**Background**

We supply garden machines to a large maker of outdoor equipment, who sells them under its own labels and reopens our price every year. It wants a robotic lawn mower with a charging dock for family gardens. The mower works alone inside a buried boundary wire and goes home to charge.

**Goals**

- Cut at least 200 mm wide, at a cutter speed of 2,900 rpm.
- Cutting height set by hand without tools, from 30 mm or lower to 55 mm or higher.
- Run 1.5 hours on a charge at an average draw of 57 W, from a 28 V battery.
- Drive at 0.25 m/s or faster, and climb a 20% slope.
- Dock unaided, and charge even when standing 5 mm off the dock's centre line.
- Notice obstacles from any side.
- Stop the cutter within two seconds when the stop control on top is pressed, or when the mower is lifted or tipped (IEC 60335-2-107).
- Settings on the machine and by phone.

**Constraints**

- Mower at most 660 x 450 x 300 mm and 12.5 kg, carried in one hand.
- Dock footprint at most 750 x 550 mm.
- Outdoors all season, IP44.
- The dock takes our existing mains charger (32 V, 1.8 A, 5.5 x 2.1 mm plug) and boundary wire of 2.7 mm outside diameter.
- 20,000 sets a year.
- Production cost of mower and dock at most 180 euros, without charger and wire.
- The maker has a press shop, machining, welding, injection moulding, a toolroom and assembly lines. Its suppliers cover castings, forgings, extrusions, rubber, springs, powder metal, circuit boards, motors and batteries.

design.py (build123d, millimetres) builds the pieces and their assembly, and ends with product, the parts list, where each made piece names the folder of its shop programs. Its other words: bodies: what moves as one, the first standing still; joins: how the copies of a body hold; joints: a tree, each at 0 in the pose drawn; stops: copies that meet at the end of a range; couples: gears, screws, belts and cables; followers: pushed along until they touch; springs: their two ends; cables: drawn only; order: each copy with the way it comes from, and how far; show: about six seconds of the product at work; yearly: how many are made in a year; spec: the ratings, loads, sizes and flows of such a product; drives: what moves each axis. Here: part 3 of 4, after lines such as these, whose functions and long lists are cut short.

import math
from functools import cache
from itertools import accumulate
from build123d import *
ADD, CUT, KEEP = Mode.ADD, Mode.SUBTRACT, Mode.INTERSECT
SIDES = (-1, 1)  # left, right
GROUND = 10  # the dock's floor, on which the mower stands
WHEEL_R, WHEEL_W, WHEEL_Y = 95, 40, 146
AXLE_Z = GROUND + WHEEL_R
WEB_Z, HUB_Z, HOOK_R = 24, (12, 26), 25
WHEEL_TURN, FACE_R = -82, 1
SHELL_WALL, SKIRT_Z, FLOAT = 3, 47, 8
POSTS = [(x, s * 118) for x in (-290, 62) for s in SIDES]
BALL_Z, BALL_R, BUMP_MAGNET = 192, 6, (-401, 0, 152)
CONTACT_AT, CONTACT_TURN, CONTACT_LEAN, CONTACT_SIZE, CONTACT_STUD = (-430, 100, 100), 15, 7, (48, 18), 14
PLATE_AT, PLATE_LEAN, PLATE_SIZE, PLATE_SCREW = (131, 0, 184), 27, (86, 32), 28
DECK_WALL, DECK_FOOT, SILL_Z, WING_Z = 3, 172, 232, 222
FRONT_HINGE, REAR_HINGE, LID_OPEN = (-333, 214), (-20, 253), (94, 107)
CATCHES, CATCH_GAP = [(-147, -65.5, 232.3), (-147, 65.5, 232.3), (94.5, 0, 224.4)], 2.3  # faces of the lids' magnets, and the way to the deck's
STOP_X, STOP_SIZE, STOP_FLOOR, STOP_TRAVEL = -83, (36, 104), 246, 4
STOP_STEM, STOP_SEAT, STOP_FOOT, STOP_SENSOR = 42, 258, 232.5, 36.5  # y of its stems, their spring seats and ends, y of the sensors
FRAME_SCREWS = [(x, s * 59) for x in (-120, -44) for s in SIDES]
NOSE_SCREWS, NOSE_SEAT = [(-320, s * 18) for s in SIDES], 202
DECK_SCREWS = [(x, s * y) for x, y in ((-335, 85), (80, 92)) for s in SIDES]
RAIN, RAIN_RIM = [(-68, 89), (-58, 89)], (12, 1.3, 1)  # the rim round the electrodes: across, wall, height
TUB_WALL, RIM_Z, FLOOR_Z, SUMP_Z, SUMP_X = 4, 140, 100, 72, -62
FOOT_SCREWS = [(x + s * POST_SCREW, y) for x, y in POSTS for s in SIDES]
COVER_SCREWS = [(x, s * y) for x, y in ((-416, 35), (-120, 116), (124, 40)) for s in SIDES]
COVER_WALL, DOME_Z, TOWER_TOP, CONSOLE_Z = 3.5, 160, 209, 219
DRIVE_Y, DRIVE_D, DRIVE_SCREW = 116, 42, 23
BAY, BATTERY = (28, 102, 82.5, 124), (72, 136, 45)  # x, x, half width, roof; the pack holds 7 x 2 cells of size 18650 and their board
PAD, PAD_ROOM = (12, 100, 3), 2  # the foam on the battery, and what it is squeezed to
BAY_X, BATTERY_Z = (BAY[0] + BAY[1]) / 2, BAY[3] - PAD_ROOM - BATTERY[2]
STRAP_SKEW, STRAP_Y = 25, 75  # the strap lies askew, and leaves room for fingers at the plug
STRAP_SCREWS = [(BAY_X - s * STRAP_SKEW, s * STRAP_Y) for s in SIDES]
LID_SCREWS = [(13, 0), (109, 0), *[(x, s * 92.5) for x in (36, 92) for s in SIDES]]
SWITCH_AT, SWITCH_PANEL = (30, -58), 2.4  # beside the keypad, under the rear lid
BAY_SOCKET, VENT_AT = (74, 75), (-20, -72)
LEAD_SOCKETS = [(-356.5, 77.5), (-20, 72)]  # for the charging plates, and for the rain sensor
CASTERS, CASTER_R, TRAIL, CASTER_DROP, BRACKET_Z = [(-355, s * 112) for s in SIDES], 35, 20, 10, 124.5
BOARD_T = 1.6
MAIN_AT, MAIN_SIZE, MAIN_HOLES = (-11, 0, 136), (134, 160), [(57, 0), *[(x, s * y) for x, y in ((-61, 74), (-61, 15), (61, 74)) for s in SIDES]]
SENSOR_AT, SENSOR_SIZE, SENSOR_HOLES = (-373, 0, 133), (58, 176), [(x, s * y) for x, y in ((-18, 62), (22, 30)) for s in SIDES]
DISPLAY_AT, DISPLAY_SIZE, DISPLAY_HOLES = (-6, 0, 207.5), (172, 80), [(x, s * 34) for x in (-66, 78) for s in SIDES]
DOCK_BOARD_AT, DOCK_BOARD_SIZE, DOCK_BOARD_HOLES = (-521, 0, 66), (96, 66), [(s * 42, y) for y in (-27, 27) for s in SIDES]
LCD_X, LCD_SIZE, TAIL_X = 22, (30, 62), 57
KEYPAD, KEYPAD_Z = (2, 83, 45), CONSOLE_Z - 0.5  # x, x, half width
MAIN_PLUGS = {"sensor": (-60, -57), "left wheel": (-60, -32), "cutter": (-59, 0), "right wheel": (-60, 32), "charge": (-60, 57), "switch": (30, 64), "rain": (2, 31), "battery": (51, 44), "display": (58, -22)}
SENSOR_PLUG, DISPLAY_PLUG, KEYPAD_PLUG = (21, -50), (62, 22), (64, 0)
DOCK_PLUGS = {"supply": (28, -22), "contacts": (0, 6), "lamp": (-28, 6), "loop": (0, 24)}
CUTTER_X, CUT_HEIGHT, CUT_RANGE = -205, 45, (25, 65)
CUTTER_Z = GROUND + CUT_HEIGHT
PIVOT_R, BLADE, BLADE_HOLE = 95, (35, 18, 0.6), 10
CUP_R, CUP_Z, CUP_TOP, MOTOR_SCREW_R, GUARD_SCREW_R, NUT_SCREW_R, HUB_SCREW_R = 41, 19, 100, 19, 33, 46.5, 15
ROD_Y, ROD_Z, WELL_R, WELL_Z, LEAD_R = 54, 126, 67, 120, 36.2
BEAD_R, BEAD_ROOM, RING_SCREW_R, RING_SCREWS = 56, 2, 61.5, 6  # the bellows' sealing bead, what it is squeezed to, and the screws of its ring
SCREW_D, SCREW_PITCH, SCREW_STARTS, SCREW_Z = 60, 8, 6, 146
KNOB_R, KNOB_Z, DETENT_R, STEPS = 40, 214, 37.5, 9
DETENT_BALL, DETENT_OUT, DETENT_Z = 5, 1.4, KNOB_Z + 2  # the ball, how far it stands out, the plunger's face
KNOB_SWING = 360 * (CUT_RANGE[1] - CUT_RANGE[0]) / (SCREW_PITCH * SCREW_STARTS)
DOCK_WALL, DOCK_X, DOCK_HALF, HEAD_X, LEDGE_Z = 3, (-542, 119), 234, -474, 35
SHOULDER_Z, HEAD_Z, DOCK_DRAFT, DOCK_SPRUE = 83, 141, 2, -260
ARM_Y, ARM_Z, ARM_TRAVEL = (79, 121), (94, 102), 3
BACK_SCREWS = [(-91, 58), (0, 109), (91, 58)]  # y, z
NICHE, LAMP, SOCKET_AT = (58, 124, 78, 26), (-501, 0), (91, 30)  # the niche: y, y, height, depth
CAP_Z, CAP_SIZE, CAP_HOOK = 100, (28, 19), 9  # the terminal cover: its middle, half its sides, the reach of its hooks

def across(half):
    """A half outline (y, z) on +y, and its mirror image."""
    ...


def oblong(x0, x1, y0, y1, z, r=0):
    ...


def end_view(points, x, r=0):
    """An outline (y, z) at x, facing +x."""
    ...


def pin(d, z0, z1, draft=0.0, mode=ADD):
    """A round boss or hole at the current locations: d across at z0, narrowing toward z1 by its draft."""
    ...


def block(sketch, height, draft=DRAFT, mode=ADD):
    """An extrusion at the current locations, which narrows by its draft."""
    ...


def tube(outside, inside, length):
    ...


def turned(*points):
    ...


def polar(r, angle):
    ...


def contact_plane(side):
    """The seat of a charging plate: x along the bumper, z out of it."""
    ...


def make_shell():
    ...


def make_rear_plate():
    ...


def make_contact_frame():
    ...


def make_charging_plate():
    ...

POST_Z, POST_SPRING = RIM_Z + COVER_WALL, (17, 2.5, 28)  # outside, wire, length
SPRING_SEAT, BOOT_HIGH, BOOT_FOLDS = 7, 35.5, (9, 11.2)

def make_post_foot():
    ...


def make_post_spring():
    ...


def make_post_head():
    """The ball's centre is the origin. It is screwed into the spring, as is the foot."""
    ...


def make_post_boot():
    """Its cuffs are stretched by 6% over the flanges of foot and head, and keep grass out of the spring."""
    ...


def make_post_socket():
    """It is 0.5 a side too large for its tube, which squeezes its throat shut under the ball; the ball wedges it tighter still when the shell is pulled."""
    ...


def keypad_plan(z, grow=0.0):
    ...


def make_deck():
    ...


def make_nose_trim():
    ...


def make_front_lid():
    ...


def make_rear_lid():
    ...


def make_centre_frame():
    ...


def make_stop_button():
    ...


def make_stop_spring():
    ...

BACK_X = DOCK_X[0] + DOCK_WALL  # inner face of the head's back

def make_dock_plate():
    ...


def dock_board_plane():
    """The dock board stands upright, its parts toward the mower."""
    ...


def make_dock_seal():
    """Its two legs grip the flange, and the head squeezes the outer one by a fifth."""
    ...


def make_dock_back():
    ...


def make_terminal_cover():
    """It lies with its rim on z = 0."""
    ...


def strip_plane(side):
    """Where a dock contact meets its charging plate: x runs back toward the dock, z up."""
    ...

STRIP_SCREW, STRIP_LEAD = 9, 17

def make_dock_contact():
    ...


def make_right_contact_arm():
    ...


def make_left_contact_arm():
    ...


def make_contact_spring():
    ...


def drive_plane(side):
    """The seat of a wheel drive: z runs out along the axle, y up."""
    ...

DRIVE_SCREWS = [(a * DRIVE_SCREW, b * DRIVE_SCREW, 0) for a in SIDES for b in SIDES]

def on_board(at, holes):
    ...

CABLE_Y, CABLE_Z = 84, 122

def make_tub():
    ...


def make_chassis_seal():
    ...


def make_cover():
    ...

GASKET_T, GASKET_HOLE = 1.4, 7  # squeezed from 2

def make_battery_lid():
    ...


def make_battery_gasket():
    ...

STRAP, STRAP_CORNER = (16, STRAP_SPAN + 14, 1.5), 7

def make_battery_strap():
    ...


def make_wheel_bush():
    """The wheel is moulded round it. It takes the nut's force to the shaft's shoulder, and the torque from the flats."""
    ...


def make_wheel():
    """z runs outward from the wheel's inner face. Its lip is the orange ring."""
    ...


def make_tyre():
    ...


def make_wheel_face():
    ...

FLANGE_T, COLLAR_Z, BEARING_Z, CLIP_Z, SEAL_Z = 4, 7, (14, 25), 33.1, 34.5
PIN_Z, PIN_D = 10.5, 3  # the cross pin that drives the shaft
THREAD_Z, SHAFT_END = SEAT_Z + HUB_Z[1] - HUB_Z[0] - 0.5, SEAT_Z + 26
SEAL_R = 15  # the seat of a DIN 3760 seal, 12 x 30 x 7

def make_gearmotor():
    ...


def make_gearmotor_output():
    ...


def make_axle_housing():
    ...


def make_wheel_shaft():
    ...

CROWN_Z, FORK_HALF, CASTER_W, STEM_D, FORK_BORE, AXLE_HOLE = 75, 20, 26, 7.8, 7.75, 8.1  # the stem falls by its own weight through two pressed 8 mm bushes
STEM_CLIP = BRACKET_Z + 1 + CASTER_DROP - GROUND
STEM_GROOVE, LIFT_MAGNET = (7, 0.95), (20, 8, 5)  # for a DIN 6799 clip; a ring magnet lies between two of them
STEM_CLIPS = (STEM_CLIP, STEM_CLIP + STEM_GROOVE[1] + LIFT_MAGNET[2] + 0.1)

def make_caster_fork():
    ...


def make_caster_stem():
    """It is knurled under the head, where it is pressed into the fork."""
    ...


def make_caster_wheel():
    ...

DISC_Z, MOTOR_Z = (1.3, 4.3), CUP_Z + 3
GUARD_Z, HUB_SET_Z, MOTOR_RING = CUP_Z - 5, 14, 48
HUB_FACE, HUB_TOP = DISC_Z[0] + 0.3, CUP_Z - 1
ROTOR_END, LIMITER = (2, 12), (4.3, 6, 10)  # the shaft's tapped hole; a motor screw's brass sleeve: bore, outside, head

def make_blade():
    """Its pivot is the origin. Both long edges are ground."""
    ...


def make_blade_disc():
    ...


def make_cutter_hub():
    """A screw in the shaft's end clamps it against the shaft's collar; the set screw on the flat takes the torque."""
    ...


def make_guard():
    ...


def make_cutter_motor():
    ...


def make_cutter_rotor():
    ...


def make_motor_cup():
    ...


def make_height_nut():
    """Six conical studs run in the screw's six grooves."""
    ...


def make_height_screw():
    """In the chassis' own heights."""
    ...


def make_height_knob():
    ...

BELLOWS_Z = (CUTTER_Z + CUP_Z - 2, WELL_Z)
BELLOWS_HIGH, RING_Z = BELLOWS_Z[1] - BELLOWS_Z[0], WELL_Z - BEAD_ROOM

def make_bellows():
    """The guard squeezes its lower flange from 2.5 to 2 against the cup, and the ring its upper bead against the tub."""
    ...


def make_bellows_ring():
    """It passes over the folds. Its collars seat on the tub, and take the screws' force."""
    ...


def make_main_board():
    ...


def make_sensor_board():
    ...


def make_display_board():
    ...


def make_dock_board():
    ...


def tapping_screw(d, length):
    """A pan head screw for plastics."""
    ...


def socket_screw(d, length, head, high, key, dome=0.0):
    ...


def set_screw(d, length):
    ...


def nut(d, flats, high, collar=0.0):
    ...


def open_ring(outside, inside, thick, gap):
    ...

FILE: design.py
def o_ring(bore, cord):
    with BuildPart() as ring:
        Torus((bore + cord) / 2, cord / 2)
    return ring.part


def brick(x, y, z, r):
    with BuildPart() as part:
        extrude(oblong(-x / 2, x / 2, -y / 2, y / 2, 0, r), z)
    return part.part


def make_main_switch():
    with BuildPart() as switch:
        extrude(oblong(-7.5, 7.5, -10.5, 10.5, 0, 1), 2)
        extrude(end_view([(-8, 2), (8, 2), (8, 5), (0, 3), (-8, 3)], -5), 10)
        extrude(end_view(across([(9.5, 0), (9.5, -SWITCH_PANEL - 0.05), (10.3, -SWITCH_PANEL - 0.05), (9.5, -8), (9.5, -12.5)]), -6.35), 12.7)
        with GridLocations(0, 7, 1, 2):
            block(oblong(-2.4, 2.4, -0.4, 0.4, -20), 7.5, 0)
    return switch.part


SOCKET_TAIL, PLUG_TOP = 8, 14  # where the leads leave, behind and before the wall


def snap_in(wall, *head):
    """A fitting for a 12 mm hole, with its barb behind the wall. head: its section on the near side."""
    return turned((0, -SOCKET_TAIL), (5.3, -SOCKET_TAIL), (6.5, -wall - 0.05), (5.98, -wall - 0.05), (5.98, 0), (7, 0), *head)


def panel_socket(wall):
    return snap_in(wall, (7, 1.2), (5.5, 1.2), (5.5, 8), (3.7, 8), (3.7, 7), (4.05, 7), (4.05, 2), (0, 2))


def cable_plug():
    return turned((0, 2), (3.4, 2), (4, 6.95), (3.65, 6.95), (3.65, 8), (5.5, 8), (5.5, PLUG_TOP), (0, PLUG_TOP))


def spring_pin(d, length):
    with BuildPart() as roll:
        add(turned((0.3 * d, 0), (0.4 * d, 0), (d / 2, -0.2 * d), (d / 2, 0.2 * d - length), (0.4 * d, -length), (0.3 * d, -length)))
        extrude(oblong(-0.06 * d, 0.06 * d, -d, 0, 0), -length, mode=CUT)
    return roll.part


def make_limiter():
    bore, outside, head = (d / 2 for d in LIMITER)
    return turned((bore, 1), (head, 1), (head, 0), (outside, 0), (outside, 0.4 + CUP_Z - MOTOR_Z), (outside - 0.2, CUP_Z - MOTOR_Z), (bore, CUP_Z - MOTOR_Z))


def make_ring_terminal():
    with BuildPart() as terminal:
        with BuildSketch():
            Circle(3.5)
            Rectangle(3.6, 11, align=(Align.CENTER, Align.MAX))
            Circle(1.6, mode=CUT)
        extrude(amount=0.5)
        with Locations(Plane.XZ.shift_origin((0, 0, 1.8))):
            pin(3.6, 6, 11)
    return terminal.part


def make_keypad():
    """Membrane keypad with the display's window, four arrow keys and four more, of which START has lines of its own."""
    with BuildPart() as keypad:
        extrude(keypad_plan(0), 0.8)
        with Locations((63, 0, 0)), GridLocations(17, 20, 2, 4):
            pin(11, 0.8, 1.4, 40)
    return keypad.part


# ---------------------------------------------------------------- where things stand

def at(points, z, flipped=False):
    return [Location((p[0], p[1], z), (180 * flipped, 0, 0)) for p in points]


def circle(r, count, start=0):
    return [Location(polar(r, start + 360 * k / count), start + 360 * k / count) for k in range(count)]


CUTTER, KNOB, OVER = Pos(CUTTER_X, 0, CUTTER_Z), Pos(CUTTER_X, 0, 0), Rot(180, 0, 0)
DRIVES = [drive_plane(s).location for s in SIDES]
SHAFTS = [drive * Rot(0, 0, WHEEL_TURN) for drive in DRIVES]
WHEELS = [shaft * Pos(0, 0, WHEEL_Y - DRIVE_Y) for shaft in SHAFTS]
FORKS = at(CASTERS, GROUND)
AXLES = [fork * Pos(TRAIL, 0, CASTER_R) * Rot(-90, 0, 0) for fork in FORKS]
CONTACTS = [contact_plane(s) for s in SIDES]
STUDS = [seat * Pos(k * CONTACT_STUD, 0, 0) for seat in CONTACTS for k in SIDES]
WIRED = [STUDS[0], STUDS[3]]  # the inner studs
STRIPS = [strip_plane(s).location for s in SIDES]
PIVOTS = [CUTTER * p for p in circle(PIVOT_R, 3)]
STEMS = [(STOP_X, s * STOP_STEM) for s in SIDES]
TO_BACK, TO_TAIL = Rot(0, -90, 0), Rot(0, 90, 0)  # turn z toward -x, and toward +x
ARM_MIDDLE = [(s * sum(ARM_Y) / 2, sum(ARM_Z) / 2) for s in SIDES]
PLUNGER, BALL_DEEP = KNOB * Pos(DETENT_R, 0, DETENT_Z), DETENT_BALL / 2 - DETENT_OUT
BAY_PLACE = Pos(*BAY_SOCKET, BAY[3]) * OVER
STEM_ENDS = at(STEMS, STOP_FOOT, True)
MOTOR_SEATS = [CUTTER * p * Pos(0, 0, CUP_Z) * OVER for p in circle(MOTOR_SCREW_R, 4, 45)]

if __name__ == "__main__":
    big_short, big, big_long, small, small_long = (tapping_screw(d, length) for d, length in ((3.9, 13), (3.9, 16), (3.9, 19), (2.9, 9.5), (2.9, 13)))
    button_m4, long_m4 = (socket_screw(4, length, 7.6, 2.2, 2.5, 0.85) for length in (8, 10))
    nut_m3, soft_washer = nut(3, 5.5, 2.4, 1.6), tube(7, 3.2, 0.5)
    magnet, terminal, bush = turned((0, 0), (4, 0), (4, 3), (0, 3)), make_ring_terminal(), turned((4.02, 1), (7.5, 1), (7.5, 0), (5, 0), (5, -8.2), (4.7, -9), (4.02, -9))
    inner_ring, outer_ring = tube(17.1, 12, 8), tube(28, 17.1, 8)
    assembly = Compound(children=[
        Location() * make_dock_plate(),  # Dock plate-1
        Location() * make_dock_back(),  # Dock back-1
        Location() * make_dock_seal(),  # Dock seal-1
        Plane((DOCK_X[0], 0, CAP_Z), (0, -1, 0), (-1, 0, 0)).location * make_terminal_cover(),  # Terminal cover-1
        dock_board_plane().location * make_dock_board(),  # Dock board-1
        *[dock_board_plane().location * Pos(u, v, BOARD_T) * small for u, v in DOCK_BOARD_HOLES],  # Dock board screw
        *[Pos(HEAD_X - 23, y, z) * TO_BACK * big for y, z in BACK_SCREWS],  # Dock screw
        Pos(DOCK_X[0] + NICHE[3], *SOCKET_AT) * TO_BACK * turned((2.8, 3), (7.5, 3), (7.5, 0), (6, 0), (6, -9), (5, -9), (5, -16), (0, -16), (0, 1), (1, 1), (1, -6), (2.8, -6)),  # Supply socket-1
        Pos(DOCK_X[0] + NICHE[3] + 2.6, *SOCKET_AT) * TO_TAIL * nut(12, 15, 2.5),  # Socket nut-1
        Pos(*LAMP, HEAD_Z) * turned((0, -8), (2.9, -8), (3.6, -3.3), (3.15, -3.3), (3.15, 0), (3.7, 0), (3.7, 0.6), (2.5, 0.6), (1.6, 1.5), (0, 1.7)),  # Dock lamp-1
        Location() * make_left_contact_arm(),  # Left contact arm-1
        Location() * make_right_contact_arm(),  # Right contact arm-1
        *[place * make_dock_contact() for place in STRIPS],  # Dock contact
        *[place * Pos(STRIP_SCREW, 0, 0) * OVER * tapping_screw(2.2, 5) for place in STRIPS],  # Contact screw
        *[Pos(BACK_X, y, z) * TO_TAIL * make_contact_spring() for y, z in ARM_MIDDLE],  # Contact spring

        Location() * make_tub(),  # Tub-1
        Location() * make_chassis_seal(),  # Chassis seal-1
        Location() * make_cover(),  # Cover-1
        *[place * big for place in at(COVER_SCREWS, POST_Z)],  # Cover screw
        Pos(*SWITCH_AT, CONSOLE_Z) * Rot(0, 0, 90) * make_main_switch(),  # Main switch-1
        Pos(BAY_X, 0, BATTERY_Z) * brick(*BATTERY, 4),  # Battery-1
        Pos(BAY_X, 0, BAY[3] - PAD_ROOM) * brick(*PAD, 1),  # Battery pad-1
        BAY_PLACE * panel_socket(3),  # Battery socket-1
        BAY_PLACE * cable_plug(),  # Battery plug-1
        Pos(BAY_X, 0, BATTERY_Z - STRAP[2]) * Rot(0, 0, math.degrees(math.atan2(STRAP_SKEW, STRAP_Y))) * make_battery_strap(),  # Battery strap-1
        *[place * big_short for place in at(STRAP_SCREWS, BATTERY_Z - STRAP[2], True)],  # Strap screw
        Pos(0, 0, SUMP_Z - 2) * make_battery_gasket(),  # Battery gasket-1
        Location() * make_battery_lid(),  # Battery lid-1
        *[place * big for place in at(LID_SCREWS, SUMP_Z - GASKET_T - 3, True)],  # Lid screw
        Pos(MAIN_AT) * make_main_board(),  # Main board-1
        *[place * small for place in at(on_board(MAIN_AT, MAIN_HOLES), MAIN_AT[2] + BOARD_T)],  # Main board screw
        Pos(SENSOR_AT) * make_sensor_board(),  # Sensor board-1
        *[place * small for place in at(on_board(SENSOR_AT, SENSOR_HOLES), SENSOR_AT[2] + BOARD_T)],  # Sensor board screw
        Pos(DISPLAY_AT) * make_display_board(),  # Display board-1
        *[place * small for place in at(on_board(DISPLAY_AT, DISPLAY_HOLES), DISPLAY_AT[2], True)],  # Display board screw
        Pos(LCD_X, 0, DISPLAY_AT[2] + BOARD_T) * brick(*LCD_SIZE, 6, 1),  # Display-1
        Pos(0, 0, KEYPAD_Z) * make_keypad(),  # Keypad-1
        *[place * panel_socket(COVER_WALL) for place in at(LEAD_SOCKETS, DOME_Z)],  # Lead socket
        *[place * cable_plug() for place in at(LEAD_SOCKETS, DOME_Z)],  # Lead plug
        Pos(*VENT_AT, DOME_Z) * snap_in(COVER_WALL, (7, 4), (6, 5), (0, 5)),  # Breather-1

        *[place * make_gearmotor() for place in DRIVES],  # Wheel gearmotor
        *[place * make_gearmotor_output() for place in SHAFTS],  # Gearmotor output
        *[place * Pos(0, 0, z) * o_ring(DRIVE_D, 2) for z in (-1.2, FLANGE_T + 0.78) for place in DRIVES],  # Drive O-ring
        *[place * make_wheel_shaft() for place in SHAFTS],  # Wheel shaft
        *[place * Pos(8, 0, PIN_Z) * TO_TAIL * spring_pin(PIN_D, 16) for place in SHAFTS],  # Shaft pin
        *[place * make_axle_housing() for place in DRIVES],  # Axle housing
        *[place * Pos(0, 0, z) * outer_ring for place in DRIVES for z in BEARING_Z],  # Bearing outer ring
        *[place * Pos(0, 0, z) * inner_ring for place in DRIVES for z in BEARING_Z],  # Bearing inner ring
        *[place * Pos(0, 0, CLIP_Z + 0.05) * open_ring(16, 11.5, 1, 2) for place in SHAFTS],  # Shaft circlip
        *[place * Pos(0, 0, SEAL_Z) * turned((6, 0.6), (7.5, 0), (7.5, 5), (13.2, 5), (13.2, 0), (SEAL_R + 0.1, 0), (SEAL_R + 0.1, 7), (6.6, 7), (6.6, 2.5), (6, 1.6)) for place in DRIVES],  # Shaft seal
        *[place * Pos(x, y, FLANGE_T + 4) * big_long for place in DRIVES for x, y, z in DRIVE_SCREWS],  # Drive screw
        *[place * make_wheel_bush() for place in WHEELS],  # Wheel bush
        *[place * make_wheel() for place in WHEELS],  # Wheel
        *[place * make_tyre() for place in WHEELS],  # Tyre
        *[place * Pos(0, 0, HUB_Z[1]) * tube(24, 8.4, 2) for place in WHEELS],  # Wheel washer
        *[place * Pos(0, 0, HUB_Z[1] + 2) * nut(8, 13, 6.8, 2.4) for place in WHEELS],  # Wheel nut
        *[place * make_wheel_face() for place in WHEELS],  # Wheel face

        *[place * bush for place in at(CASTERS, BRACKET_Z) + at(CASTERS, FLOOR_Z, True)],  # Caster bush
        *[place * make_caster_fork() for place in FORKS],  # Caster fork
        *[place * make_caster_stem() for place in FORKS],  # Caster stem
        *[place * Pos(0, 0, z) * open_ring(14, 7, 0.9, 5.8) for z in STEM_CLIPS for place in FORKS],  # Caster clip
        *[place * Pos(0, 0, STEM_CLIP + 0.9) * tube(*LIFT_MAGNET) for place in FORKS],  # Lift magnet
        *[place * make_caster_wheel() for place in AXLES],  # Caster wheel
        *[place * Pos(0, 0, FORK_HALF) * turned((0, 5.5), (6.5, 5.5), (6.5, 0), (4, 0), (4, -40), (2.3, -40), (2.3, -42.6), (3, -42.6), (3, -51), (0, -51)) for place in AXLES],  # Caster axle
        *[place * OVER * Pos(0, 0, FORK_HALF) * tube(12, 6.4, 1.6) for place in AXLES],  # Axle washer
        *[place * OVER * Pos(0, 0, FORK_HALF + 1.6) * nut(6, 10, 5.2, 1.8) for place in AXLES],  # Axle nut

        *[KNOB * Pos(0, s * ROD_Y, ROD_Z) * turned((0, 0), (3.2, 0), (4, 0.8), (4, 79.2), (3.2, 80), (0, 80)) for s in SIDES],  # Guide rod
        CUTTER * make_motor_cup(),  # Motor cup-1
        CUTTER * Pos(0, 0, MOTOR_Z - 0.58) * o_ring(MOTOR_RING, 1.5),  # Motor O-ring-1
        CUTTER * make_cutter_motor(),  # Cutter motor-1
        CUTTER * make_cutter_rotor(),  # Cutter rotor-1
        *[place * make_limiter() for place in MOTOR_SEATS],  # Motor sleeve
        *[place * Pos(0, 0, 1) * long_m4 for place in MOTOR_SEATS],  # Motor screw, thread lock
        CUTTER * make_height_nut(),  # Height nut-1
        *[CUTTER * p * Pos(0, 0, CUP_TOP + 3) * small_long for p in circle(NUT_SCREW_R, 3, 60)],  # Nut screw
        KNOB * Pos(0, 0, BELLOWS_Z[0]) * make_bellows(),  # Bellows-1
        KNOB * make_bellows_ring(),  # Bellows ring-1
        *[KNOB * p * Pos(0, 0, RING_Z - 3) * OVER * small_long for p in circle(RING_SCREW_R, RING_SCREWS)],  # Ring screw
        CUTTER * make_guard(),  # Guard-1
        *[CUTTER * p * Pos(0, 0, GUARD_Z) * OVER * small_long for p in circle(GUARD_SCREW_R, 3)],  # Guard screw
        CUTTER * make_cutter_hub(),  # Cutter hub-1
        CUTTER * Pos(9, 0, HUB_SET_Z) * TO_TAIL * set_screw(4, 6),  # Hub set screw, thread lock-1
        CUTTER * Pos(0, 0, HUB_FACE) * OVER * tube(12, 4.3, 1),  # Hub washer-1
        CUTTER * Pos(0, 0, HUB_FACE - 1) * OVER * long_m4,  # Hub end screw, thread lock-1
        CUTTER * make_blade_disc(),  # Blade disc-1
        *[CUTTER * p * Pos(0, 0, DISC_Z[0]) * OVER * button_m4 for p in circle(HUB_SCREW_R, 3, 60)],  # Disc screw, thread lock
        *[place * Pos(0, 0, DISC_Z[0]) * OVER * turned((2, 0), (2.5, 0), (2.5, -8), (2, -8)) for place in PIVOTS],  # Blade insert
        *[place * Pos(0, 0, 0.1) * make_blade() for place in PIVOTS],  # Blade
        *[place * turned((0, -2.1), (4, -2.1), (5.5, -0.6), (5.5, 0.1), (3, 0.1), (3, DISC_Z[0]), (2, DISC_Z[0]), (2, 9), (0, 9)) for place in PIVOTS],  # Blade screw
        KNOB * make_height_screw(),  # Height screw-1
        KNOB * Pos(0, 0, KNOB_Z - 1.4) * o_ring(23.5, 2),  # Spindle O-ring-1
        PLUNGER * turned((2.52, 0), (3.25, 0), (3.25, -1), (3, -1), (3, -7), (0, -7), (0, -6), (2.52, -6)),  # Plunger body-1
        PLUNGER * Pos(0, 0, -BALL_DEEP) * Solid.make_sphere(DETENT_BALL / 2),  # Plunger ball-1
        KNOB * make_height_knob(),  # Height knob-1
        KNOB * Pos(0, 0, KNOB_Z + 15) * big_short,  # Knob screw-1

        Location() * make_deck(),  # Deck-1
        *[place * big_short for place in at(DECK_SCREWS, DECK_FOOT + DECK_WALL)],  # Deck screw
        *[place * socket_screw(3, 8, 5.7, 1.65, 2, 0.85) for place in at(RAIN, WING_Z)],  # Rain electrode
        *[place * Rot(0, 0, 180) * terminal for place in at(RAIN, WING_Z - DECK_WALL, True)],  # Rain terminal
        *[place * nut_m3 for place in at(RAIN, WING_Z - DECK_WALL - 0.5, True)],  # Rain nut
        Location() * make_nose_trim(),  # Nose trim-1
        *[place * small_long for place in at(NOSE_SCREWS, NOSE_SEAT - DECK_WALL, True)],  # Nose screw
        Location() * make_centre_frame(),  # Centre frame-1
        *[place * small_long for place in at(FRAME_SCREWS, SILL_Z - DECK_WALL, True)],  # Frame screw
        Location() * make_front_lid(),  # Front lid-1
        Location() * make_rear_lid(),  # Rear lid-1
        *[Pos(place) * magnet for place in CATCHES],  # Lid magnet
        *[Pos(place) * Pos(0, 0, -CATCH_GAP - 3) * magnet for place in CATCHES],  # Deck magnet

        Pos(STOP_X, 0, 0) * make_stop_button(),  # Stop button-1
        *[place * make_stop_spring() for place in at(STEMS, STOP_FLOOR)],  # Stop spring
        *[place * tube(11, 3.7, 0.8) for place in STEM_ENDS],  # Stop washer
        *[place * Pos(0, 0, 0.8) * tube(10, 4, 5) for place in STEM_ENDS],  # Stop magnet
        *[place * Pos(0, 0, 5.8) * soft_washer for place in STEM_ENDS],  # Stem washer
        *[place * Pos(0, 0, 6.3) * tapping_screw(2.9, 16) for place in STEM_ENDS],  # Stop screw

        *[place * make_post_foot() for place in at(POSTS, POST_Z)],  # Post foot
        *[place * big_long for place in at(FOOT_SCREWS, POST_Z + 3)],  # Post screw
        *[place * make_post_spring() for place in at(POSTS, POST_Z + SPRING_SEAT)],  # Post spring
        *[place * make_post_boot() for place in at(POSTS, POST_Z + 3)],  # Post boot
        *[place * make_post_head() for place in at(POSTS, BALL_Z)],  # Post head
        *[place * make_post_socket() for place in at(POSTS, BALL_Z)],  # Post socket
        Location() * make_shell(),  # Shell-1
        Pos(BUMP_MAGNET) * tube(10, 4, 3),  # Bump magnet-1
        Pos(BUMP_MAGNET) * OVER * soft_washer,  # Magnet washer-1
        Pos(BUMP_MAGNET) * OVER * Pos(0, 0, 0.5) * small,  # Magnet screw-1
        Location() * make_rear_plate(),  # Rear plate-1
        *[Pos(119.5, s * PLATE_SCREW, PLATE_AT[2]) * TO_BACK * small for s in SIDES],  # Plate screw
        *[place * make_contact_frame() for place in CONTACTS],  # Contact frame
        *[place * Pos(0, 0, 1.5) * make_charging_plate() for place in CONTACTS],  # Charging plate
        *[place * Pos(0, 0, 2.5) * OVER * turned((0, 0), (1.5, 0), (1.5, 9.6), (1.15, 10), (0, 10)) for place in STUDS],  # Plate stud
        *[place * Pos(0, 0, -2.5) * OVER * terminal for place in WIRED],  # Plate terminal
        *[place * Pos(0, 0, -3 if place in WIRED else -2.5) * OVER * nut_m3 for place in STUDS],  # Plate nut
    ])


# ---------------------------------------------------------------- the product

BLACK, ORANGE, GREY, SMOKE = "#2b2b2d plastic", "#f26a1b plastic", "#cfd1d6 plastic", "#17171c plastic"


def made(name, material, finish, **words):
    return {name: {"folder": name.lower().replace(" ", "_"), "material": material, "finish": finish, **words}}


def bought(what, *names, **words):
    return {name: {"bought": what, **words} for name in names}


def thread(male, d, pitch, start, end):
    return {"male": male, "d": d, "pitch": pitch, "from": list(start), "to": list(end)}


def copies(name, *numbers):
    """Copies by their numbers; one number n stands for 1 to n."""
    return [f"{name}-{k}" for k in (range(1, numbers[0] + 1) if len(numbers) == 1 else numbers)]


def one(k, *names):
    return [f"{name}-{k}" for name in names]


def put(names, way=(0, 0, 1), travel=120, **words):
    return {"put": [names] if isinstance(names, str) else names, "from": [round(v, 4) for v in way], "travel": travel, **words}


def group(name, first, *steps):
    return {"group": name, "steps": [{"put": [first] if isinstance(first, str) else first}, *steps]}


def joint(name, kind, on, moves, place, axis, **words):
    return {"name": name, "type": kind, "on": on, "moves": moves, "at": list(place), "axis": list(axis), **words}


def cable(d, colour, *route):
    """A cable in straight runs from corner to corner, bent at four diameters. A body's name in the route holds for the points after it."""
    points, through = [], []
    for item in route:
        if isinstance(item, str):
            body = item
        else:
            points.append((body, Vector(item)))
    for i, (body, p) in enumerate(points):
        runs = [points[k + 1][1] - points[k][1] for k in (i - 1, i) if 0 <= k < len(points) - 1]
        bend = 0 if len(runs) == 1 else min(4 * d * math.tan(math.radians(runs[0].get_angle(runs[1]) / 2)), *(share * run.length for share, run in zip((0.95 if i == 1 else 0.48, 0.95 if i == len(points) - 2 else 0.48), runs)))
        for s, run in zip(SIDES, runs):
            way = run.normalized()
            through.append([body, [round(v, 2) for v in p + way * s * bend], [round(v, 3) for v in way]])
    return {"d": d, "finish": f"{colour} plastic", "through": through}


def plug(board, place, high):
    """Where a cable leaves a plug that stands on a level board."""
    return Vector(board) + Vector(*place, BOARD_T + high)


def into(end, top, run):
    """The last corners of a cable that rises a run ahead of an upright plug, and comes down into it."""
    return (end.X - run, end.Y, CABLE_Z), (end.X - run, end.Y, top), (end.X, end.Y, top), end


def spot(place, *local):
    return tuple((place * Pos(*local)).position)


UP, DOWN, AHEAD, BACK, LEFT, RIGHT = (0, 0, 1), (0, 0, -1), (-1, 0, 0), (1, 0, 0), (0, -1, 0), (0, 1, 0)
HANDS = [(1, -1, "left"), (2, 1, "right")]  # copy, side, name
OUT = {"travel.slide": 700}  # clear of the dock
MOTOR_SCREW, DISC_SCREW, HUB_SCREW, END_SCREW = (f"{name} screw, thread lock" for name in ("Motor", "Disc", "Hub set", "Hub end"))
STEM_STACK = ("Stop washer", "Stop magnet", "Stem washer", "Stop screw")
HALF_CUT = (CUT_RANGE[1] - CUT_RANGE[0]) / 2

pieces = {
    **made("Dock plate", "PP", BLACK), **made("Dock back", "PP", BLACK), **made("Terminal cover", "PP", BLACK),
    **made("Left contact arm", "ASA", ORANGE), **made("Right contact arm", "ASA", ORANGE),
    **made("Dock contact", "phosphor bronze", "nickel"), **made("Contact spring", "stainless steel 304", "stainless steel"),
    **made("Tub", "PP-GF30", BLACK), **made("Cover", "ABS", BLACK), **made("Battery lid", "PP-GF30", BLACK),
    **made("Battery gasket", "foam", "black rubber"), **made("Battery strap", "stainless steel 304", "stainless steel"),
    **made("Main board", "FR4", "green plastic"), **made("Sensor board", "FR4", "green plastic"), **made("Display board", "FR4", "green plastic"), **made("Dock board", "FR4", "green plastic"),
    **made("Axle housing", "PA6-GF30", BLACK),
    **made("Wheel shaft", "stainless steel 303", "stainless steel", threads=[thread(True, 8, 1.25, (0, 0, THREAD_Z + 2), (0, 0, SHAFT_END))]),
    **made("Wheel bush", "sintered stainless steel", "stainless steel"), **made("Wheel", "PP-GF30", ORANGE), **made("Tyre", "TPE", "black rubber"), **made("Wheel face", "ASA", SMOKE),
    **made("Caster fork", "PA6-GF30", BLACK), **made("Caster wheel", "PP", BLACK), **made("Caster stem", "stainless steel 304", "stainless steel"),
    **made("Motor cup", "PP-GF30", BLACK), **made("Guard", "PP-GF30", BLACK), **made("Bellows", "rubber EPDM", "black rubber"), **made("Bellows ring", "PP-GF30", BLACK),
    **made("Height nut", "PA6-GF30", BLACK), **made("Height screw", "acetal (POM)", "white plastic"),
    **made("Height knob", "ASA", ORANGE), **made("Blade disc", "PA6-GF30", BLACK), **made("Blade", "stainless steel 420", "stainless steel"),
    **made("Cutter hub", "aluminium 6061-T6", "aluminium", threads=[thread(False, 4, 0.7, (10, 0, HUB_SET_Z), (4, 0, HUB_SET_Z)), *[thread(False, 4, 0.7, spot(p, 0, 0, DISC_Z[1]), spot(p, 0, 0, DISC_Z[1] + 5.5)) for p in circle(HUB_SCREW_R, 3, 60)]]),
    **made("Deck", "ASA", ORANGE), **made("Nose trim", "ASA", GREY), **made("Centre frame", "ASA", GREY), **made("Front lid", "PC", SMOKE), **made("Rear lid", "PC", SMOKE),
    **made("Stop button", "ASA", "#d8232a plastic"), **made("Stop spring", "stainless steel 304", "stainless steel"),
    **made("Post foot", "acetal (POM)", BLACK), **made("Post head", "acetal (POM)", BLACK), **made("Post spring", "stainless steel 304", "stainless steel"),
    **made("Post boot", "rubber EPDM", "black rubber"), **made("Post socket", "rubber EPDM", "black rubber"),
    **made("Shell", "PP", BLACK), **made("Rear plate", "ASA", ORANGE), **made("Contact frame", "ASA", ORANGE), **made("Charging plate", "brass C260", "nickel"),
    **bought("TAPPING 3.9x13", "Strap screw", "Knob screw", "Deck screw"), **bought("TAPPING 3.9x16", "Dock screw", "Cover screw", "Lid screw"), **bought("TAPPING 3.9x19", "Drive screw", "Post screw"),
    **bought("TAPPING 2.9x9.5", "Dock board screw", "Main board screw", "Sensor board screw", "Display board screw", "Plate screw", "Magnet screw"),
    **bought("TAPPING 2.9x13", "Nut screw", "Guard screw", "Ring screw", "Nose screw", "Frame screw"), **bought("TAPPING 2.9x16", "Stop screw", finish="stainless steel"), **bought("TAPPING 2.2x5", "Contact screw"),
    **bought("ISO7380 M4x8", DISC_SCREW), **bought("ISO7380 M4x10", MOTOR_SCREW, END_SCREW), **bought("ISO7380 M3x8", "Rain electrode", finish="stainless steel"), **bought("ISO4026 M4x6", HUB_SCREW),
    **bought("ISO10511 M3", "Rain nut", "Plate nut"), **bought("ISO7040 M8", "Wheel nut"), **bought("ISO7040 M6", "Axle nut"), **bought("ISO7089 M6", "Axle washer"), **bought("NYLON M3", "Magnet washer", "Stem washer"),
    **bought("large washer ISO7093 M3.5, 11 x 0.8, stainless A2", "Stop washer", material="stainless steel", finish="stainless steel", grams=0.53),
    **bought("large washer ISO7093 M4, 12 x 1, stainless A2", "Hub washer", material="stainless steel", finish="stainless steel", grams=0.77),
    **bought("large or penny washer ISO7093 M8, 24 x 2, zinc steel", "Wheel washer", material="mild steel", finish="zinc steel", grams=6.23),
    **bought("headed compression limiter M4, knurled, 4.3 x 6 x 3, head 10 x 1, brass", "Motor sleeve", material="brass", finish="brass", grams=0.9),
    **bought("STUD M3x10", "Plate stud"), **bought("INSERT M4x8", "Blade insert"), **bought("DIN6799 7", "Caster clip"), **bought("ISO2338 8x80", "Guide rod"),
    **bought("ORING 42x2", "Drive O-ring"), **bought("ORING 23.5x2", "Spindle O-ring"), **bought("ORING 48x1.5", "Motor O-ring"),
    **bought("MAGNET 8x3", "Lid magnet", "Deck magnet"),
    **bought("ring magnet 20 x 8 x 5, magnetised along, neodymium N42", "Lift magnet", material="neodymium magnet", finish="nickel", grams=9.9),
    **bought("ring magnet 10 x 4 x 5, magnetised along, neodymium N42", "Stop magnet", material="neodymium magnet", finish="nickel", grams=2.47),
    **bought("ring magnet 10 x 4 x 3, magnetised along, neodymium", "Bump magnet", material="neodymium magnet", finish="nickel", grams=1.48),
    **bought("slotted spring pin ISO 8752 3 x 16, heavy duty, 6.32 kN", "Shaft pin", material="spring steel", finish="oiled spring steel", grams=0.53, flexible=True),
    **bought("sealed ball bearing 6001-2RS, 12 x 28 x 8", "Bearing outer ring", material="bearing steel 100Cr6", finish="steel", grams=15),
    **bought("sealed ball bearing 6001-2RS, 12 x 28 x 8", "Bearing inner ring", material="bearing steel 100Cr6", finish="steel", grams=7),
    **bought("shaft circlip DIN 471 12 x 1", "Shaft circlip", material="spring steel", finish="blackened steel", grams=0.5, flexible=True),
    **bought("rotary shaft seal 12 x 30 x 7, type A, nbr", "Shaft seal", material="rubber NBR", finish="black rubber", grams=6),
    **bought("flanged plain bush 8 x 10 x 10, flange 15, plastic", "Caster bush", material="filled pa6 with solid lubricant", finish="dark grey plastic", grams=0.55),
    **bought("shoulder screw 8 x 40, M6, ISO 7379, stainless A2", "Caster axle", material="stainless steel", finish="stainless steel", grams=23, threads=[thread(True, 6, 1, (0, 0, -42.6), (0, 0, -51))]),
    **bought("mower blade screw M4 x 9, shoulder 6 x 1.2, thread lock", "Blade screw", material="stainless steel", finish="stainless steel", grams=2, threads=[thread(True, 4, 0.7, (0, 0, DISC_Z[0]), (0, 0, 9))]),
    **bought("ring terminal 1.5 mm2, M3", "Rain terminal", "Plate terminal", material="copper", finish="tin", grams=0.6),
    **bought("press-in ball plunger 6 x 7 with collar, ball 5, stroke 1.6, stainless, 6 to 12 N", "Plunger body", "Plunger ball", material="stainless steel", finish="stainless steel"),
    **bought("brushless planetary gear motor 42 mm, 28 V 15 W, 120:1, 30 rpm, 2.5 N m, Hall encoder, shaft 8 with cross hole", "Wheel gearmotor", material="steel", finish="zinc steel", grams=720),
    **bought("brushless planetary gear motor 42 mm, 28 V 15 W, 120:1, 30 rpm, 2.5 N m, Hall encoder, shaft 8 with cross hole", "Gearmotor output", material="steel", finish="steel", grams=13),
    **bought("brushless motor 57 mm, 28 V 60 W, 2900 rpm, 0.2 N m, Hall encoder, two 608 bearings, shaft 8 with collar, flat and M4 end hole", "Cutter motor", material="steel", finish="blackened steel", grams=480, threads=[thread(False, 4, 0.7, spot(p, 0, 0, MOTOR_Z), spot(p, 0, 0, MOTOR_Z + 8)) for p in circle(MOTOR_SCREW_R, 4, 45)]),
    **bought("brushless motor 57 mm, 28 V 60 W, 2900 rpm, 0.2 N m, Hall encoder, two 608 bearings, shaft 8 with collar, flat and M4 end hole", "Cutter rotor", material="steel", finish="steel", grams=170, threads=[thread(False, 4, 0.7, *[(0, 0, z) for z in ROTOR_END])]),
    **bought("lithium-ion battery pack 28 V 5 Ah, 7S2P 18650 of 2.5 Ah, with protection board and thermistor", "Battery", material="ABS", finish="dark blue plastic", grams=930),
    **bought("sealed rocker switch 21 x 15 with panel gasket, cut-out 19.2 x 13, 1-pole, 30 V 10 A, IP65", "Main switch", material="PA6", finish=BLACK, grams=5),
    **bought("graphic LCD module 128 x 64, 3.3 V", "Display", material="glass", finish="#9fb08a plastic", grams=14),
    **bought("membrane keypad, 8 keys, with display window, self-adhesive", "Keypad", material="PET", finish="dark grey plastic", grams=8),
    **bought("silicone foam sealing cord 4 mm", "Chassis seal", material="foam", finish="white rubber", grams=9),
    **bought("self-adhesive EPDM foam tape 12 x 3", "Battery pad", material="foam", finish="black rubber", grams=0.5),
    **bought("keyed snap-in panel socket with seal, 12 mm hole, 3 pins, 10 A, IP67", "Battery socket", material="PA6", finish=BLACK, grams=3),
    **bought("keyed latching cable plug, 3 pins, 10 A, IP67", "Battery plug", material="PA6", finish=BLACK, grams=2),
    **bought("keyed snap-in panel socket with seal, 12 mm hole, 2 pins, 3 A, IP67", "Lead socket", material="PA6", finish=BLACK, grams=2.5),
    **bought("keyed latching cable plug, 2 pins, 3 A, IP67", "Lead plug", material="PA6", finish=BLACK, grams=1.5),
    **bought("snap-in membrane vent with seal, 12 mm hole, IP67", "Breather", material="PA6", finish=BLACK, grams=1.5),
    **bought("EPDM edge seal, U profile 5 x 6.5, for a 2 mm panel", "Dock seal", material="rubber EPDM", finish="black rubber", grams=17),
    **bought("sealed DC panel socket 5.5 x 2.1, M12, 32 V 3 A", "Supply socket", material="PA6", finish=BLACK, grams=5, threads=[thread(True, 12, 1, (0, 0, 0), (0, 0, -9))]),
    **bought("panel nut M12 x 1", "Socket nut", material="brass", finish="nickel", grams=1.5, threads=[thread(False, 12, 1, (0, 0, 0), (0, 0, 2.5))]),
    **bought("sealed snap-in panel LED, 6.4 mm hole, green, 2 V 10 mA", "Dock lamp", material="acrylic", finish="green plastic", grams=0.3),
}

bodies = {
    "dock": ["Dock plate-1"],
    "chassis": [*one(1, "Tub", "Chassis seal", "Cover", "Main switch", "Battery", "Battery pad", "Battery socket", "Battery plug", "Breather", "Battery strap", "Battery gasket", "Battery lid", "Main board", "Sensor board", "Display board", "Display", "Keypad", "Bellows", "Bellows ring", "Spindle O-ring", "Plunger body", "Deck", "Nose trim", "Centre frame"),
                *[c for name in ("Strap screw", "Lead socket", "Lead plug", "Wheel gearmotor", "Axle housing", "Shaft seal", "Guide rod", "Rain electrode", "Rain terminal", "Rain nut", "Nose screw", "Stop spring") for c in copies(name, 2)],
                *[c for name in ("Sensor board screw", "Display board screw", "Drive O-ring", "Bearing outer ring", "Caster bush", "Deck screw", "Frame screw", "Post foot", "Post spring", "Post boot") for c in copies(name, 4)],
                *copies("Main board screw", len(MAIN_HOLES)), *copies("Cover screw", 6), *copies("Lid screw", 6), *copies("Ring screw", RING_SCREWS), *copies("Deck magnet", 3), *copies("Drive screw", 8), *copies("Post screw", 8)],
    **{f"{hand} wheel": [*one(k, "Gearmotor output", "Wheel shaft", "Shaft pin", "Shaft circlip", "Wheel bush", "Wheel", "Tyre", "Wheel washer", "Wheel nut", "Wheel face"), *copies("Bearing inner ring", 2 * k - 1, 2 * k)] for k, s, hand in HANDS},
    **{f"{hand} caster": [*one(k, "Caster fork", "Caster stem", "Lift magnet", "Caster axle", "Axle washer", "Axle nut"), *copies("Caster clip", k, k + 2)] for k, s, hand in HANDS},
    **{f"{hand} caster wheel": one(k, "Caster wheel") for k, s, hand in HANDS},
    **{f"{hand} contact": [f"{hand.title()} contact arm-1", *one(k, "Dock contact", "Contact screw")] for k, s, hand in HANDS},
    "cutter": [*one(1, "Motor cup", "Motor O-ring", "Cutter motor", "Height nut", "Guard"), *copies("Motor sleeve", 4), *copies(MOTOR_SCREW, 4), *copies("Nut screw", 3), *copies("Guard screw", 3)],
    "disc": [*one(1, "Cutter rotor", "Cutter hub", HUB_SCREW, "Hub washer", END_SCREW, "Blade disc"), *copies(DISC_SCREW, 3), *copies("Blade insert", 3), *copies("Blade screw", 3)],
    **{f"blade {k}": one(k, "Blade") for k in (1, 2, 3)},
    "knob": one(1, "Height screw", "Height knob", "Knob screw"),
    "detent": ["Plunger ball-1"],
    "front lid": ["Front lid-1", *copies("Lid magnet", 2)],
    "rear lid": ["Rear lid-1", "Lid magnet-3"],
    "stop button": ["Stop button-1", *[c for name in STEM_STACK for c in copies(name, 2)]],
    "shell": [*one(1, "Shell", "Bump magnet", "Magnet washer", "Magnet screw", "Rear plate"), *[c for name in ("Plate screw", "Contact frame", "Charging plate", "Plate terminal") for c in copies(name, 2)], *[c for name in ("Post head", "Post socket", "Plate stud", "Plate nut") for c in copies(name, 4)]],
}

joints = [
    joint("travel", "turn-slide", "dock", "chassis", (0, 0, GROUND), BACK, about=list(UP), range={"slide": [0, 1300], "turn": [0, 180]}, after=OUT, loose=True),
    *[joint(f"{hand} wheel", "hinge", "chassis", f"{hand} wheel", (0, s * (DRIVE_Y + BEARING_Z[1]), AXLE_Z), RIGHT) for k, s, hand in HANDS],
    *[joint(f"{hand} caster", "turn-slide", "chassis", f"{hand} caster", (*CASTERS[k - 1], BRACKET_Z - 13), UP, range={"slide": [-CASTER_DROP, 0], "turn": [-180, 180]}, after=OUT) for k, s, hand in HANDS],
    *[joint(f"{hand} caster wheel", "hinge", f"{hand} caster", f"{hand} caster wheel", spot(AXLES[k - 1], 0, 0, 0), RIGHT) for k, s, hand in HANDS],
    *[joint(f"{hand} contact", "slide", "dock", f"{hand} contact", (HEAD_X - 15, *ARM_MIDDLE[k - 1]), BACK, range=[-ARM_TRAVEL, ARM_TRAVEL], after=OUT) for k, s, hand in HANDS],
    joint("knob", "hinge", "chassis", "knob", (CUTTER_X, 0, TOWER_TOP), UP, range=[-KNOB_SWING / 2, KNOB_SWING / 2], holds_by=["Plunger ball-1", "Height knob-1"]),
    joint("height", "slide", "chassis", "cutter", (CUTTER_X, ROD_Y, CUTTER_Z + CUP_TOP + 12), UP, range=[-HALF_CUT, HALF_CUT]),
    joint("detent", "slide", "chassis", "detent", spot(PLUNGER, 0, 0, -BALL_DEEP), DOWN, range=[0, DETENT_OUT]),
    joint("disc", "hinge", "cutter", "disc", (CUTTER_X, 0, CUTTER_Z + MOTOR_Z), UP),
    *[joint(f"blade {k}", "hinge", "disc", f"blade {k}", spot(place, 0, 0, 0.4), UP) for k, place in enumerate(PIVOTS, 1)],
    # A hand lifts each lid past centre, where it leans on its stop; shut, it is held by its magnets
    joint("front lid", "hinge", "chassis", "front lid", (FRONT_HINGE[0], 0, FRONT_HINGE[1]), LEFT, range=[0, LID_OPEN[0]], holds_by="hand"),
    joint("rear lid", "hinge", "chassis", "rear lid", (REAR_HINGE[0], 0, REAR_HINGE[1]), LEFT, range=[0, LID_OPEN[1]], holds_by="hand"),
    joint("stop", "slide", "chassis", "stop button", (STOP_X, STOP_STEM, STOP_FLOOR - 3), DOWN, range=[0, STOP_TRAVEL]),
    joint("bump", "slide", "chassis", "shell", (*POSTS[0], BALL_Z), BACK, range=[-FLOAT, FLOAT], after=OUT),
]

order = [
    *[group(f"{hand} arm", f"{hand.title()} contact arm-1", put(f"Dock contact-{k}", DOWN, 20), put(f"Contact screw-{k}", DOWN, 20)) for k, s, hand in HANDS],
    group("dock back", "Dock back-1", put("Dock seal-1", BACK, 60), put("Supply socket-1", AHEAD, 60), put("Socket nut-1", BACK, 30), put("Dock board-1", BACK, 50), put(copies("Dock board screw", 4), BACK, 40), put(copies("Contact spring", 2), BACK, 50)),
    *[group(f"{hand} housing", f"Axle housing-{k}", *[put(one(n, "Bearing outer ring", "Bearing inner ring"), (0, s * way, 0), 40) for n, way in ((2 * k - 1, -1), (2 * k, 1))], put(f"Drive O-ring-{k + 2}", (0, -s, 0), 20)) for k, s, hand in HANDS],
    *[group(f"{hand} drive", one(k, "Wheel gearmotor", "Gearmotor output"), put(f"Drive O-ring-{k}", (0, -s, 0), 110), put(f"Wheel shaft-{k}", (0, s, 0), 30), put(f"Shaft pin-{k}", Plane(SHAFTS[k - 1]).x_dir, 30),
            put(f"@{hand} housing", (0, s, 0), 70), put(f"Shaft circlip-{k}", (0, s, 0), 40), put(f"Shaft seal-{k}", (0, s, 0), 40)) for k, s, hand in HANDS],
    *[group(f"{hand} wheel", f"Wheel bush-{k}", put(f"Wheel-{k}", (0, s, 0), 50), put(f"Tyre-{k}", (0, s, 0), 50)) for k, s, hand in HANDS],
    *[group(f"{hand} caster", f"Caster fork-{k}", put(f"Caster stem-{k}", DOWN, 110), put(f"Caster wheel-{k}", DOWN, 70), put(f"Caster axle-{k}", RIGHT, 60), put(f"Axle washer-{k}", LEFT, 20), put(f"Axle nut-{k}", LEFT, 20)) for k, s, hand in HANDS],
    group("motor cup", "Motor cup-1", put(copies("Motor sleeve", 4), DOWN, 20), put("Motor O-ring-1", UP, 110), put(["Cutter motor-1", "Cutter rotor-1"], UP, 110), put(copies(MOTOR_SCREW, 4), DOWN, 30), put("Height nut-1", UP, 30), put(copies("Nut screw", 3), UP, 40)),
    group("disc", "Blade disc-1", put(copies("Blade insert", 3), DOWN, 20), put(copies("Blade", 3), DOWN, 20), put(copies("Blade screw", 3), DOWN, 20)),
    group("display", "Display board-1", put("Display-1", UP, 20)),
    group("cover", "Cover-1", put("Keypad-1", UP, 20), put("@display", DOWN, 90), put(copies("Display board screw", 4), DOWN, 90), put([*copies("Lead socket", 2), "Breather-1", "Main switch-1"], UP, 30), put(["Plunger body-1", "Plunger ball-1"], UP, 20)),
    *[group(f"post {k}", f"Post foot-{k}", *[put(f"Post {name}-{k}", UP, 30, lead=POST_SPRING[1], at=[*POSTS[k - 1], 0]) for name in ("spring", "head")], put(f"Post boot-{k}", UP, 70)) for k in (1, 2, 3, 4)],
    group("battery", "Battery-1", put("Battery pad-1", UP, 20)),
    group("frame", "Centre frame-1", put(copies("Stop spring", 2), UP, 30), put("Stop button-1", UP, 50), *[put(copies(name, 2), DOWN, 30) for name in STEM_STACK]),
    group("front lid", "Front lid-1", put(copies("Lid magnet", 2), DOWN, 20)),
    group("rear lid", "Rear lid-1", put("Lid magnet-3", DOWN, 20)),
    group("deck", "Deck-1", put(copies("Deck magnet", 3), DOWN, 70), put(copies("Rain electrode", 2), UP, 20), put(copies("Rain terminal", 2), DOWN, 60), put(copies("Rain nut", 2), DOWN, 60), put(["@front lid", "@rear lid"], UP, 60),
          put("Nose trim-1", UP, 60), put("@frame", UP, 60), put(copies("Nose screw", 2) + copies("Frame screw", 4), DOWN, 70)),
    *[group(f"{hand} plate", f"Charging plate-{k}", put(copies("Plate stud", 2 * k - 1, 2 * k), Plane(CONTACTS[k - 1]).z_dir, 20)) for k, s, hand in HANDS],
    group("shell", "Shell-1", put(copies("Post socket", 4) + ["Bump magnet-1"], DOWN, 180), put("Magnet washer-1", DOWN, 130), put("Magnet screw-1", DOWN, 130), put("Rear plate-1", BACK, 30), put(copies("Plate screw", 2), AHEAD, 30),
          *[put(names, Plane(CONTACTS[k - 1]).z_dir * way, 25) for k, s, hand in HANDS for names, way in ((f"Contact frame-{k}", 1), (f"@{hand} plate", 1), (f"Plate terminal-{k}", -1), (copies("Plate nut", 2 * k - 1, 2 * k), -1))]),
    group("mower", "Tub-1", put(copies("Caster bush", 1, 2), UP, 30), put(copies("Caster bush", 3, 4), DOWN, 30), put(["@left caster", "@right caster"], DOWN, 60), put(copies("Caster clip", 1, 2), AHEAD, 15), put(copies("Lift magnet", 2), UP, 20), put(copies("Caster clip", 3, 4), AHEAD, 15),
          *[put(names, (0, s, 0), 140) for k, s, hand in HANDS for names in (f"@{hand} drive", [f"Drive screw-{n}" for n in range(4 * k - 3, 4 * k + 1)])],
          put("Battery socket-1", DOWN, 70), put(copies("Guide rod", 2), UP, 30), put("@motor cup", UP, 170), put("Bellows-1", DOWN, 70), put("Bellows ring-1", DOWN, 70), put(copies("Ring screw", RING_SCREWS), DOWN, 70),
          put("Cutter hub-1", DOWN, 40), put("Hub washer-1", DOWN, 20), put(f"{END_SCREW}-1", DOWN, 20), put(f"{HUB_SCREW}-1", BACK, 30), put("Guard-1", DOWN, 40), put(copies("Guard screw", 3), DOWN, 40),
          put(["Main board-1", "Sensor board-1"], UP, 40), put(copies("Main board screw", len(MAIN_HOLES)) + copies("Sensor board screw", 4), UP, 40), put("Height screw-1", UP, 60, lead=SCREW_PITCH * SCREW_STARTS, at=[CUTTER_X, 0, 0]),
          put("Chassis seal-1", UP, 20), put("@cover", UP, 110), put([f"@post {k}" for k in (1, 2, 3, 4)], UP, 30), put(copies("Cover screw", 6) + copies("Post screw", 8), UP, 80),
          put("Spindle O-ring-1", UP, 30), put("Height knob-1", UP, 30), put("Knob screw-1", UP, 30), put(copies("Lead plug", 2), UP, 20), put("@deck", UP, 90), put(copies("Deck screw", 4), UP, 90),
          put("@disc", DOWN, 30), put(copies(DISC_SCREW, 3), DOWN, 30),
          *[put(name, (0, s, 0), 60) for k, s, hand in HANDS for name in (f"@{hand} wheel", *one(k, "Wheel washer", "Wheel nut", "Wheel face"))],
          put("Battery plug-1", DOWN, 70), put("@battery", DOWN, 70), put("Battery strap-1", DOWN, 30), put(copies("Strap screw", 2), DOWN, 30), put("Battery gasket-1", DOWN, 30), put("Battery lid-1", DOWN, 30), put(copies("Lid screw", 6), DOWN, 30),
          put("@shell", UP, 240)),
    {"put": ["Dock plate-1"]}, put("Dock lamp-1", UP, 30), put(["@left arm", "@right arm"], AHEAD, 130), put("@dock back", AHEAD, 70), put(copies("Dock screw", 3), AHEAD, 70), put("Terminal cover-1", AHEAD, 20),
    put("@mower", BACK, 700),
]

# Rails
#   Dock:  32 V 1.8 A from the class II supply > Supply socket > Dock board (fuse, loop driver, lamp) > Dock contacts.
#          Each lead has a plug of its own series, which fits no other socket there: supply JST VH, contacts XH, lamp PH.
#   Mower: Charging plates > Lead plug > Main board: a step-down charger of 29.35 V that draws 1.6 A at most > Battery, on its own side of the Main switch.
#          The charger is off until the controller turns it on, and comparators hold it off outside 0 to 45 C.
#          Battery, 28 V (21 to 29.4), 3.5 A at full load > Battery plug > 10 A fuse > Main switch > the three motor bridges on the Main board, and 12 V 0.1 A for the gate drivers.
#          Switched off, the bridges are dead, in the dock too.
#          5 V 0.5 A (Hall encoders, buzzer) from the Main switch or the Charging plates, by two diodes; from that 3.3 V 0.2 A (controller, tilt sensor, Sensor board).
#          5 V goes on to the Display board, which makes its own 3.3 V for the display and the Wi-Fi module.
# Drivers and inputs, all on the Main board
#   Wheel motors (1.1 A peak) and their Hall encoders: a three-phase bridge each, by the two 8-core motor cables.
#   Cutter motor (5 A peak) and its Hall encoder: MOSFET bridge, by the 8-core flexible lead.
#   The controller reaches each bridge through a buffer. While that is shut, resistors turn the three low switches on: the motor is cut off, and its shorted windings brake it.
#   Stop button: a magnet on each stem, south pole down, works a Hall sensor and a window comparator on the Display board; too much field or too little means stop.
#          By the display cable it clears a latch that shuts all three buffers, until the keypad's START key sets it again.
#   Lift sensors (beside the caster magnets, south pole down), bump sensors and the two loop coils: on the Sensor board, by the sensor cable.
#          Either caster dropped, or the tilt sensor past 30 degrees, shuts the cutter's buffer.
#   Rain electrodes: two leads to an analogue input. Battery thermistor: the pack's white lead. Keypad: its tail, round the Display board's edge to a socket on its underside.
# The leads from the cover have loops, so that they are plugged with the cover 150 up; the battery's, so that it is plugged before it goes in
PLUGS = {name: plug(MAIN_AT, place, 10) for name, place in MAIN_PLUGS.items()}
EDGE_Z = MAIN_AT[2] + BOARD_T + 4.5  # of plugs that lie at a board's edge
DOCK_ENDS = {name: Vector(spot(dock_board_plane().location, *place, BOARD_T + 10)) for name, place in DOCK_PLUGS.items()}
TAIL_TURN = DISPLAY_AT[0] + DISPLAY_SIZE[0] / 2 + 1.8
LEAD_X, WIRES = CUTTER_X + LEAD_R - 0.2, ((-1, "black"), (1, "red"))
PACK_LEADS = [(k, BAY_SOCKET[0] + 2.5 * k, colour) for k, colour in ((-1, "red"), (0, "black"), (1, "white"))]
(CHARGE_X, CHARGE_Y), (RAIN_X, RAIN_Y), RAIN_Z = *LEAD_SOCKETS, WING_Z - DECK_WALL - 1.8
cables = [
    *[cable(2.2, colour, "chassis", (x - 20, BATTERY[1] / 2, 81), *[(u, BAY_SOCKET[1] + 2.6 - 2.3 * k, z) for u, z in ((x - 20, 81), (96, 81), (96, 99), (BAY_SOCKET[0], 99), (BAY_SOCKET[0], BAY[3] - PLUG_TOP))]) for k, x, colour in PACK_LEADS],
    *[cable(2.2, colour, "chassis", (x, BAY_SOCKET[1], BAY[3] + SOCKET_TAIL), (x, BAY_SOCKET[1], EDGE_Z + 2), (x, PLUGS["battery"].Y - 4 * k, EDGE_Z), (PLUGS["battery"].X + 8, PLUGS["battery"].Y - 4 * k, EDGE_Z)) for k, x, colour in PACK_LEADS],
    *[cable(2.2, "red", "chassis", *[(SWITCH_AT[0] + 3.5 * s, y, z) for y, z in ((SWITCH_AT[1], CONSOLE_Z - 20), (SWITCH_AT[1], 185), (-36 - 2 * s, 185))], (-28 + 2 * s, -36 - 2 * s, 185 - 1.2 * s), (-28 + 2 * s, 36, 185 - 1.2 * s),
            (1 + 2 * s, 36, 151), (1 + 2 * s, 91 - 2 * s, 151), (PLUGS["switch"].X - 2 * s, 91 - 2 * s, EDGE_Z), (PLUGS["switch"].X - 2 * s, PLUGS["switch"].Y + 8, EDGE_Z)) for s in SIDES],
    *[cable(4.8, "black", "chassis", (0, s * 18, AXLE_Z), (0, s * 2.6, AXLE_Z), (-40, s * 2.6, AXLE_Z), (-66, PLUGS[f"{hand} wheel"].Y, CABLE_Z), *into(PLUGS[f"{hand} wheel"], 178, 42)) for k, s, hand in HANDS],
    cable(4.6, "black", "cutter", (CUTTER_X + 28.5, 0, CUTTER_Z + 42), (LEAD_X, 0, CUTTER_Z + 56), (LEAD_X, 0, CUTTER_Z + CUP_TOP + 24), (LEAD_X + 34, 0, CUTTER_Z + CUP_TOP + 24),
          "chassis", (PLUGS["cutter"].X - 34, 0, 198), (PLUGS["cutter"].X, 0, 198), PLUGS["cutter"]),
    cable(4, "grey", "chassis", plug(SENSOR_AT, SENSOR_PLUG, 3) + (7, 0, 0), (-315, SENSOR_PLUG[1], SENSOR_AT[2] + BOARD_T + 3), (-270, -CABLE_Y, CABLE_Z), (-165, -CABLE_Y, CABLE_Z), (-135, PLUGS["sensor"].Y, CABLE_Z), *into(PLUGS["sensor"], 174, 34)),
    cable(4, "grey", "chassis", PLUGS["display"], (PLUGS["display"].X, PLUGS["display"].Y, 170), (-42, PLUGS["display"].Y, 170), (-42, DISPLAY_PLUG[1], 170), plug(DISPLAY_AT, DISPLAY_PLUG, -39), plug(DISPLAY_AT, DISPLAY_PLUG, -9)),
    cable(0.3, "white", "chassis", (TAIL_X, 0, KEYPAD_Z), (TAIL_X, 0, 213), (TAIL_TURN, 0, 213), (TAIL_TURN, 0, DISPLAY_AT[2] - 1.3), plug(DISPLAY_AT, KEYPAD_PLUG, -BOARD_T - 1.3) + (5, 0, 0)),
    *[cable(2, colour, "shell", spot(stud, 0, 11, -4.3), spot(stud, 0, 24, -4.3), (-404, s * 118, 120), (-394, s * 150, 120), (-376, s * 150, 130),  # a loop, so that the shell tips forward
            "chassis", (-382, s * 112, 152), (-380, s * 96, 162), (-380, CHARGE_Y + 1.2 * s, 162), (-377, CHARGE_Y + 1.2 * s, 183), (CHARGE_X, CHARGE_Y + 1.2 * s, 183), (CHARGE_X, CHARGE_Y + 1.2 * s, DOME_Z + PLUG_TOP)) for (s, colour), stud in zip(WIRES, WIRED)],
    *[cable(2, colour, "chassis", (CHARGE_X, CHARGE_Y + 1.2 * s, DOME_Z - SOCKET_TAIL), (CHARGE_X, CHARGE_Y + 1.2 * s, 143), (-335 + 1.2 * s, CHARGE_Y + 1.2 * s, 143), (-335 + 1.2 * s, 10 + 1.2 * s, 143),
            (-305 - 1.2 * s, 10 + 1.2 * s, 135), (-305 - 1.2 * s, CABLE_Y + 1.2 * s, CABLE_Z), (-165, CABLE_Y + 1.2 * s, CABLE_Z),
            (-135, PLUGS["charge"].Y + 1.2 * s, CABLE_Z), *into(PLUGS["charge"] + (0, 1.2 * s, 0), 165, 24)) for s, colour in WIRES],
    *[cable(1.4, "white", "chassis", (x, y - 11, RAIN_Z), (x, RAIN_Y - 7 + s, RAIN_Z), (12, RAIN_Y - 7 + s, RAIN_Z), (12, RAIN_Y + s, 192), (RAIN_X, RAIN_Y + s, 192), (RAIN_X, RAIN_Y + s, DOME_Z + PLUG_TOP)) for s, (x, y) in zip(SIDES, RAIN)],
    *[cable(1.4, "white", "chassis", (RAIN_X, RAIN_Y + s, DOME_Z - SOCKET_TAIL), (RAIN_X, RAIN_Y + s, 146.5), (-14 + s, 42 + s, 146.5), (-14 + s, 42 + s, 196), (20 + s, 42 + s, 196), (20 + s, PLUGS["rain"].Y - s, 196),
            (PLUGS["rain"].X, PLUGS["rain"].Y - s, 196), PLUGS["rain"] + (0, -s, -3)) for s in SIDES],
    *[cable(1.8, colour, "dock", (DOCK_X[0] + NICHE[3] + 16, SOCKET_AT[0], SOCKET_AT[1] + 2 * s), (-485, SOCKET_AT[0], SOCKET_AT[1] + 2 * s), DOCK_ENDS["supply"] + (26, 0, 2 * s), DOCK_ENDS["supply"] + (4, 0, 2 * s)) for s, colour in WIRES],
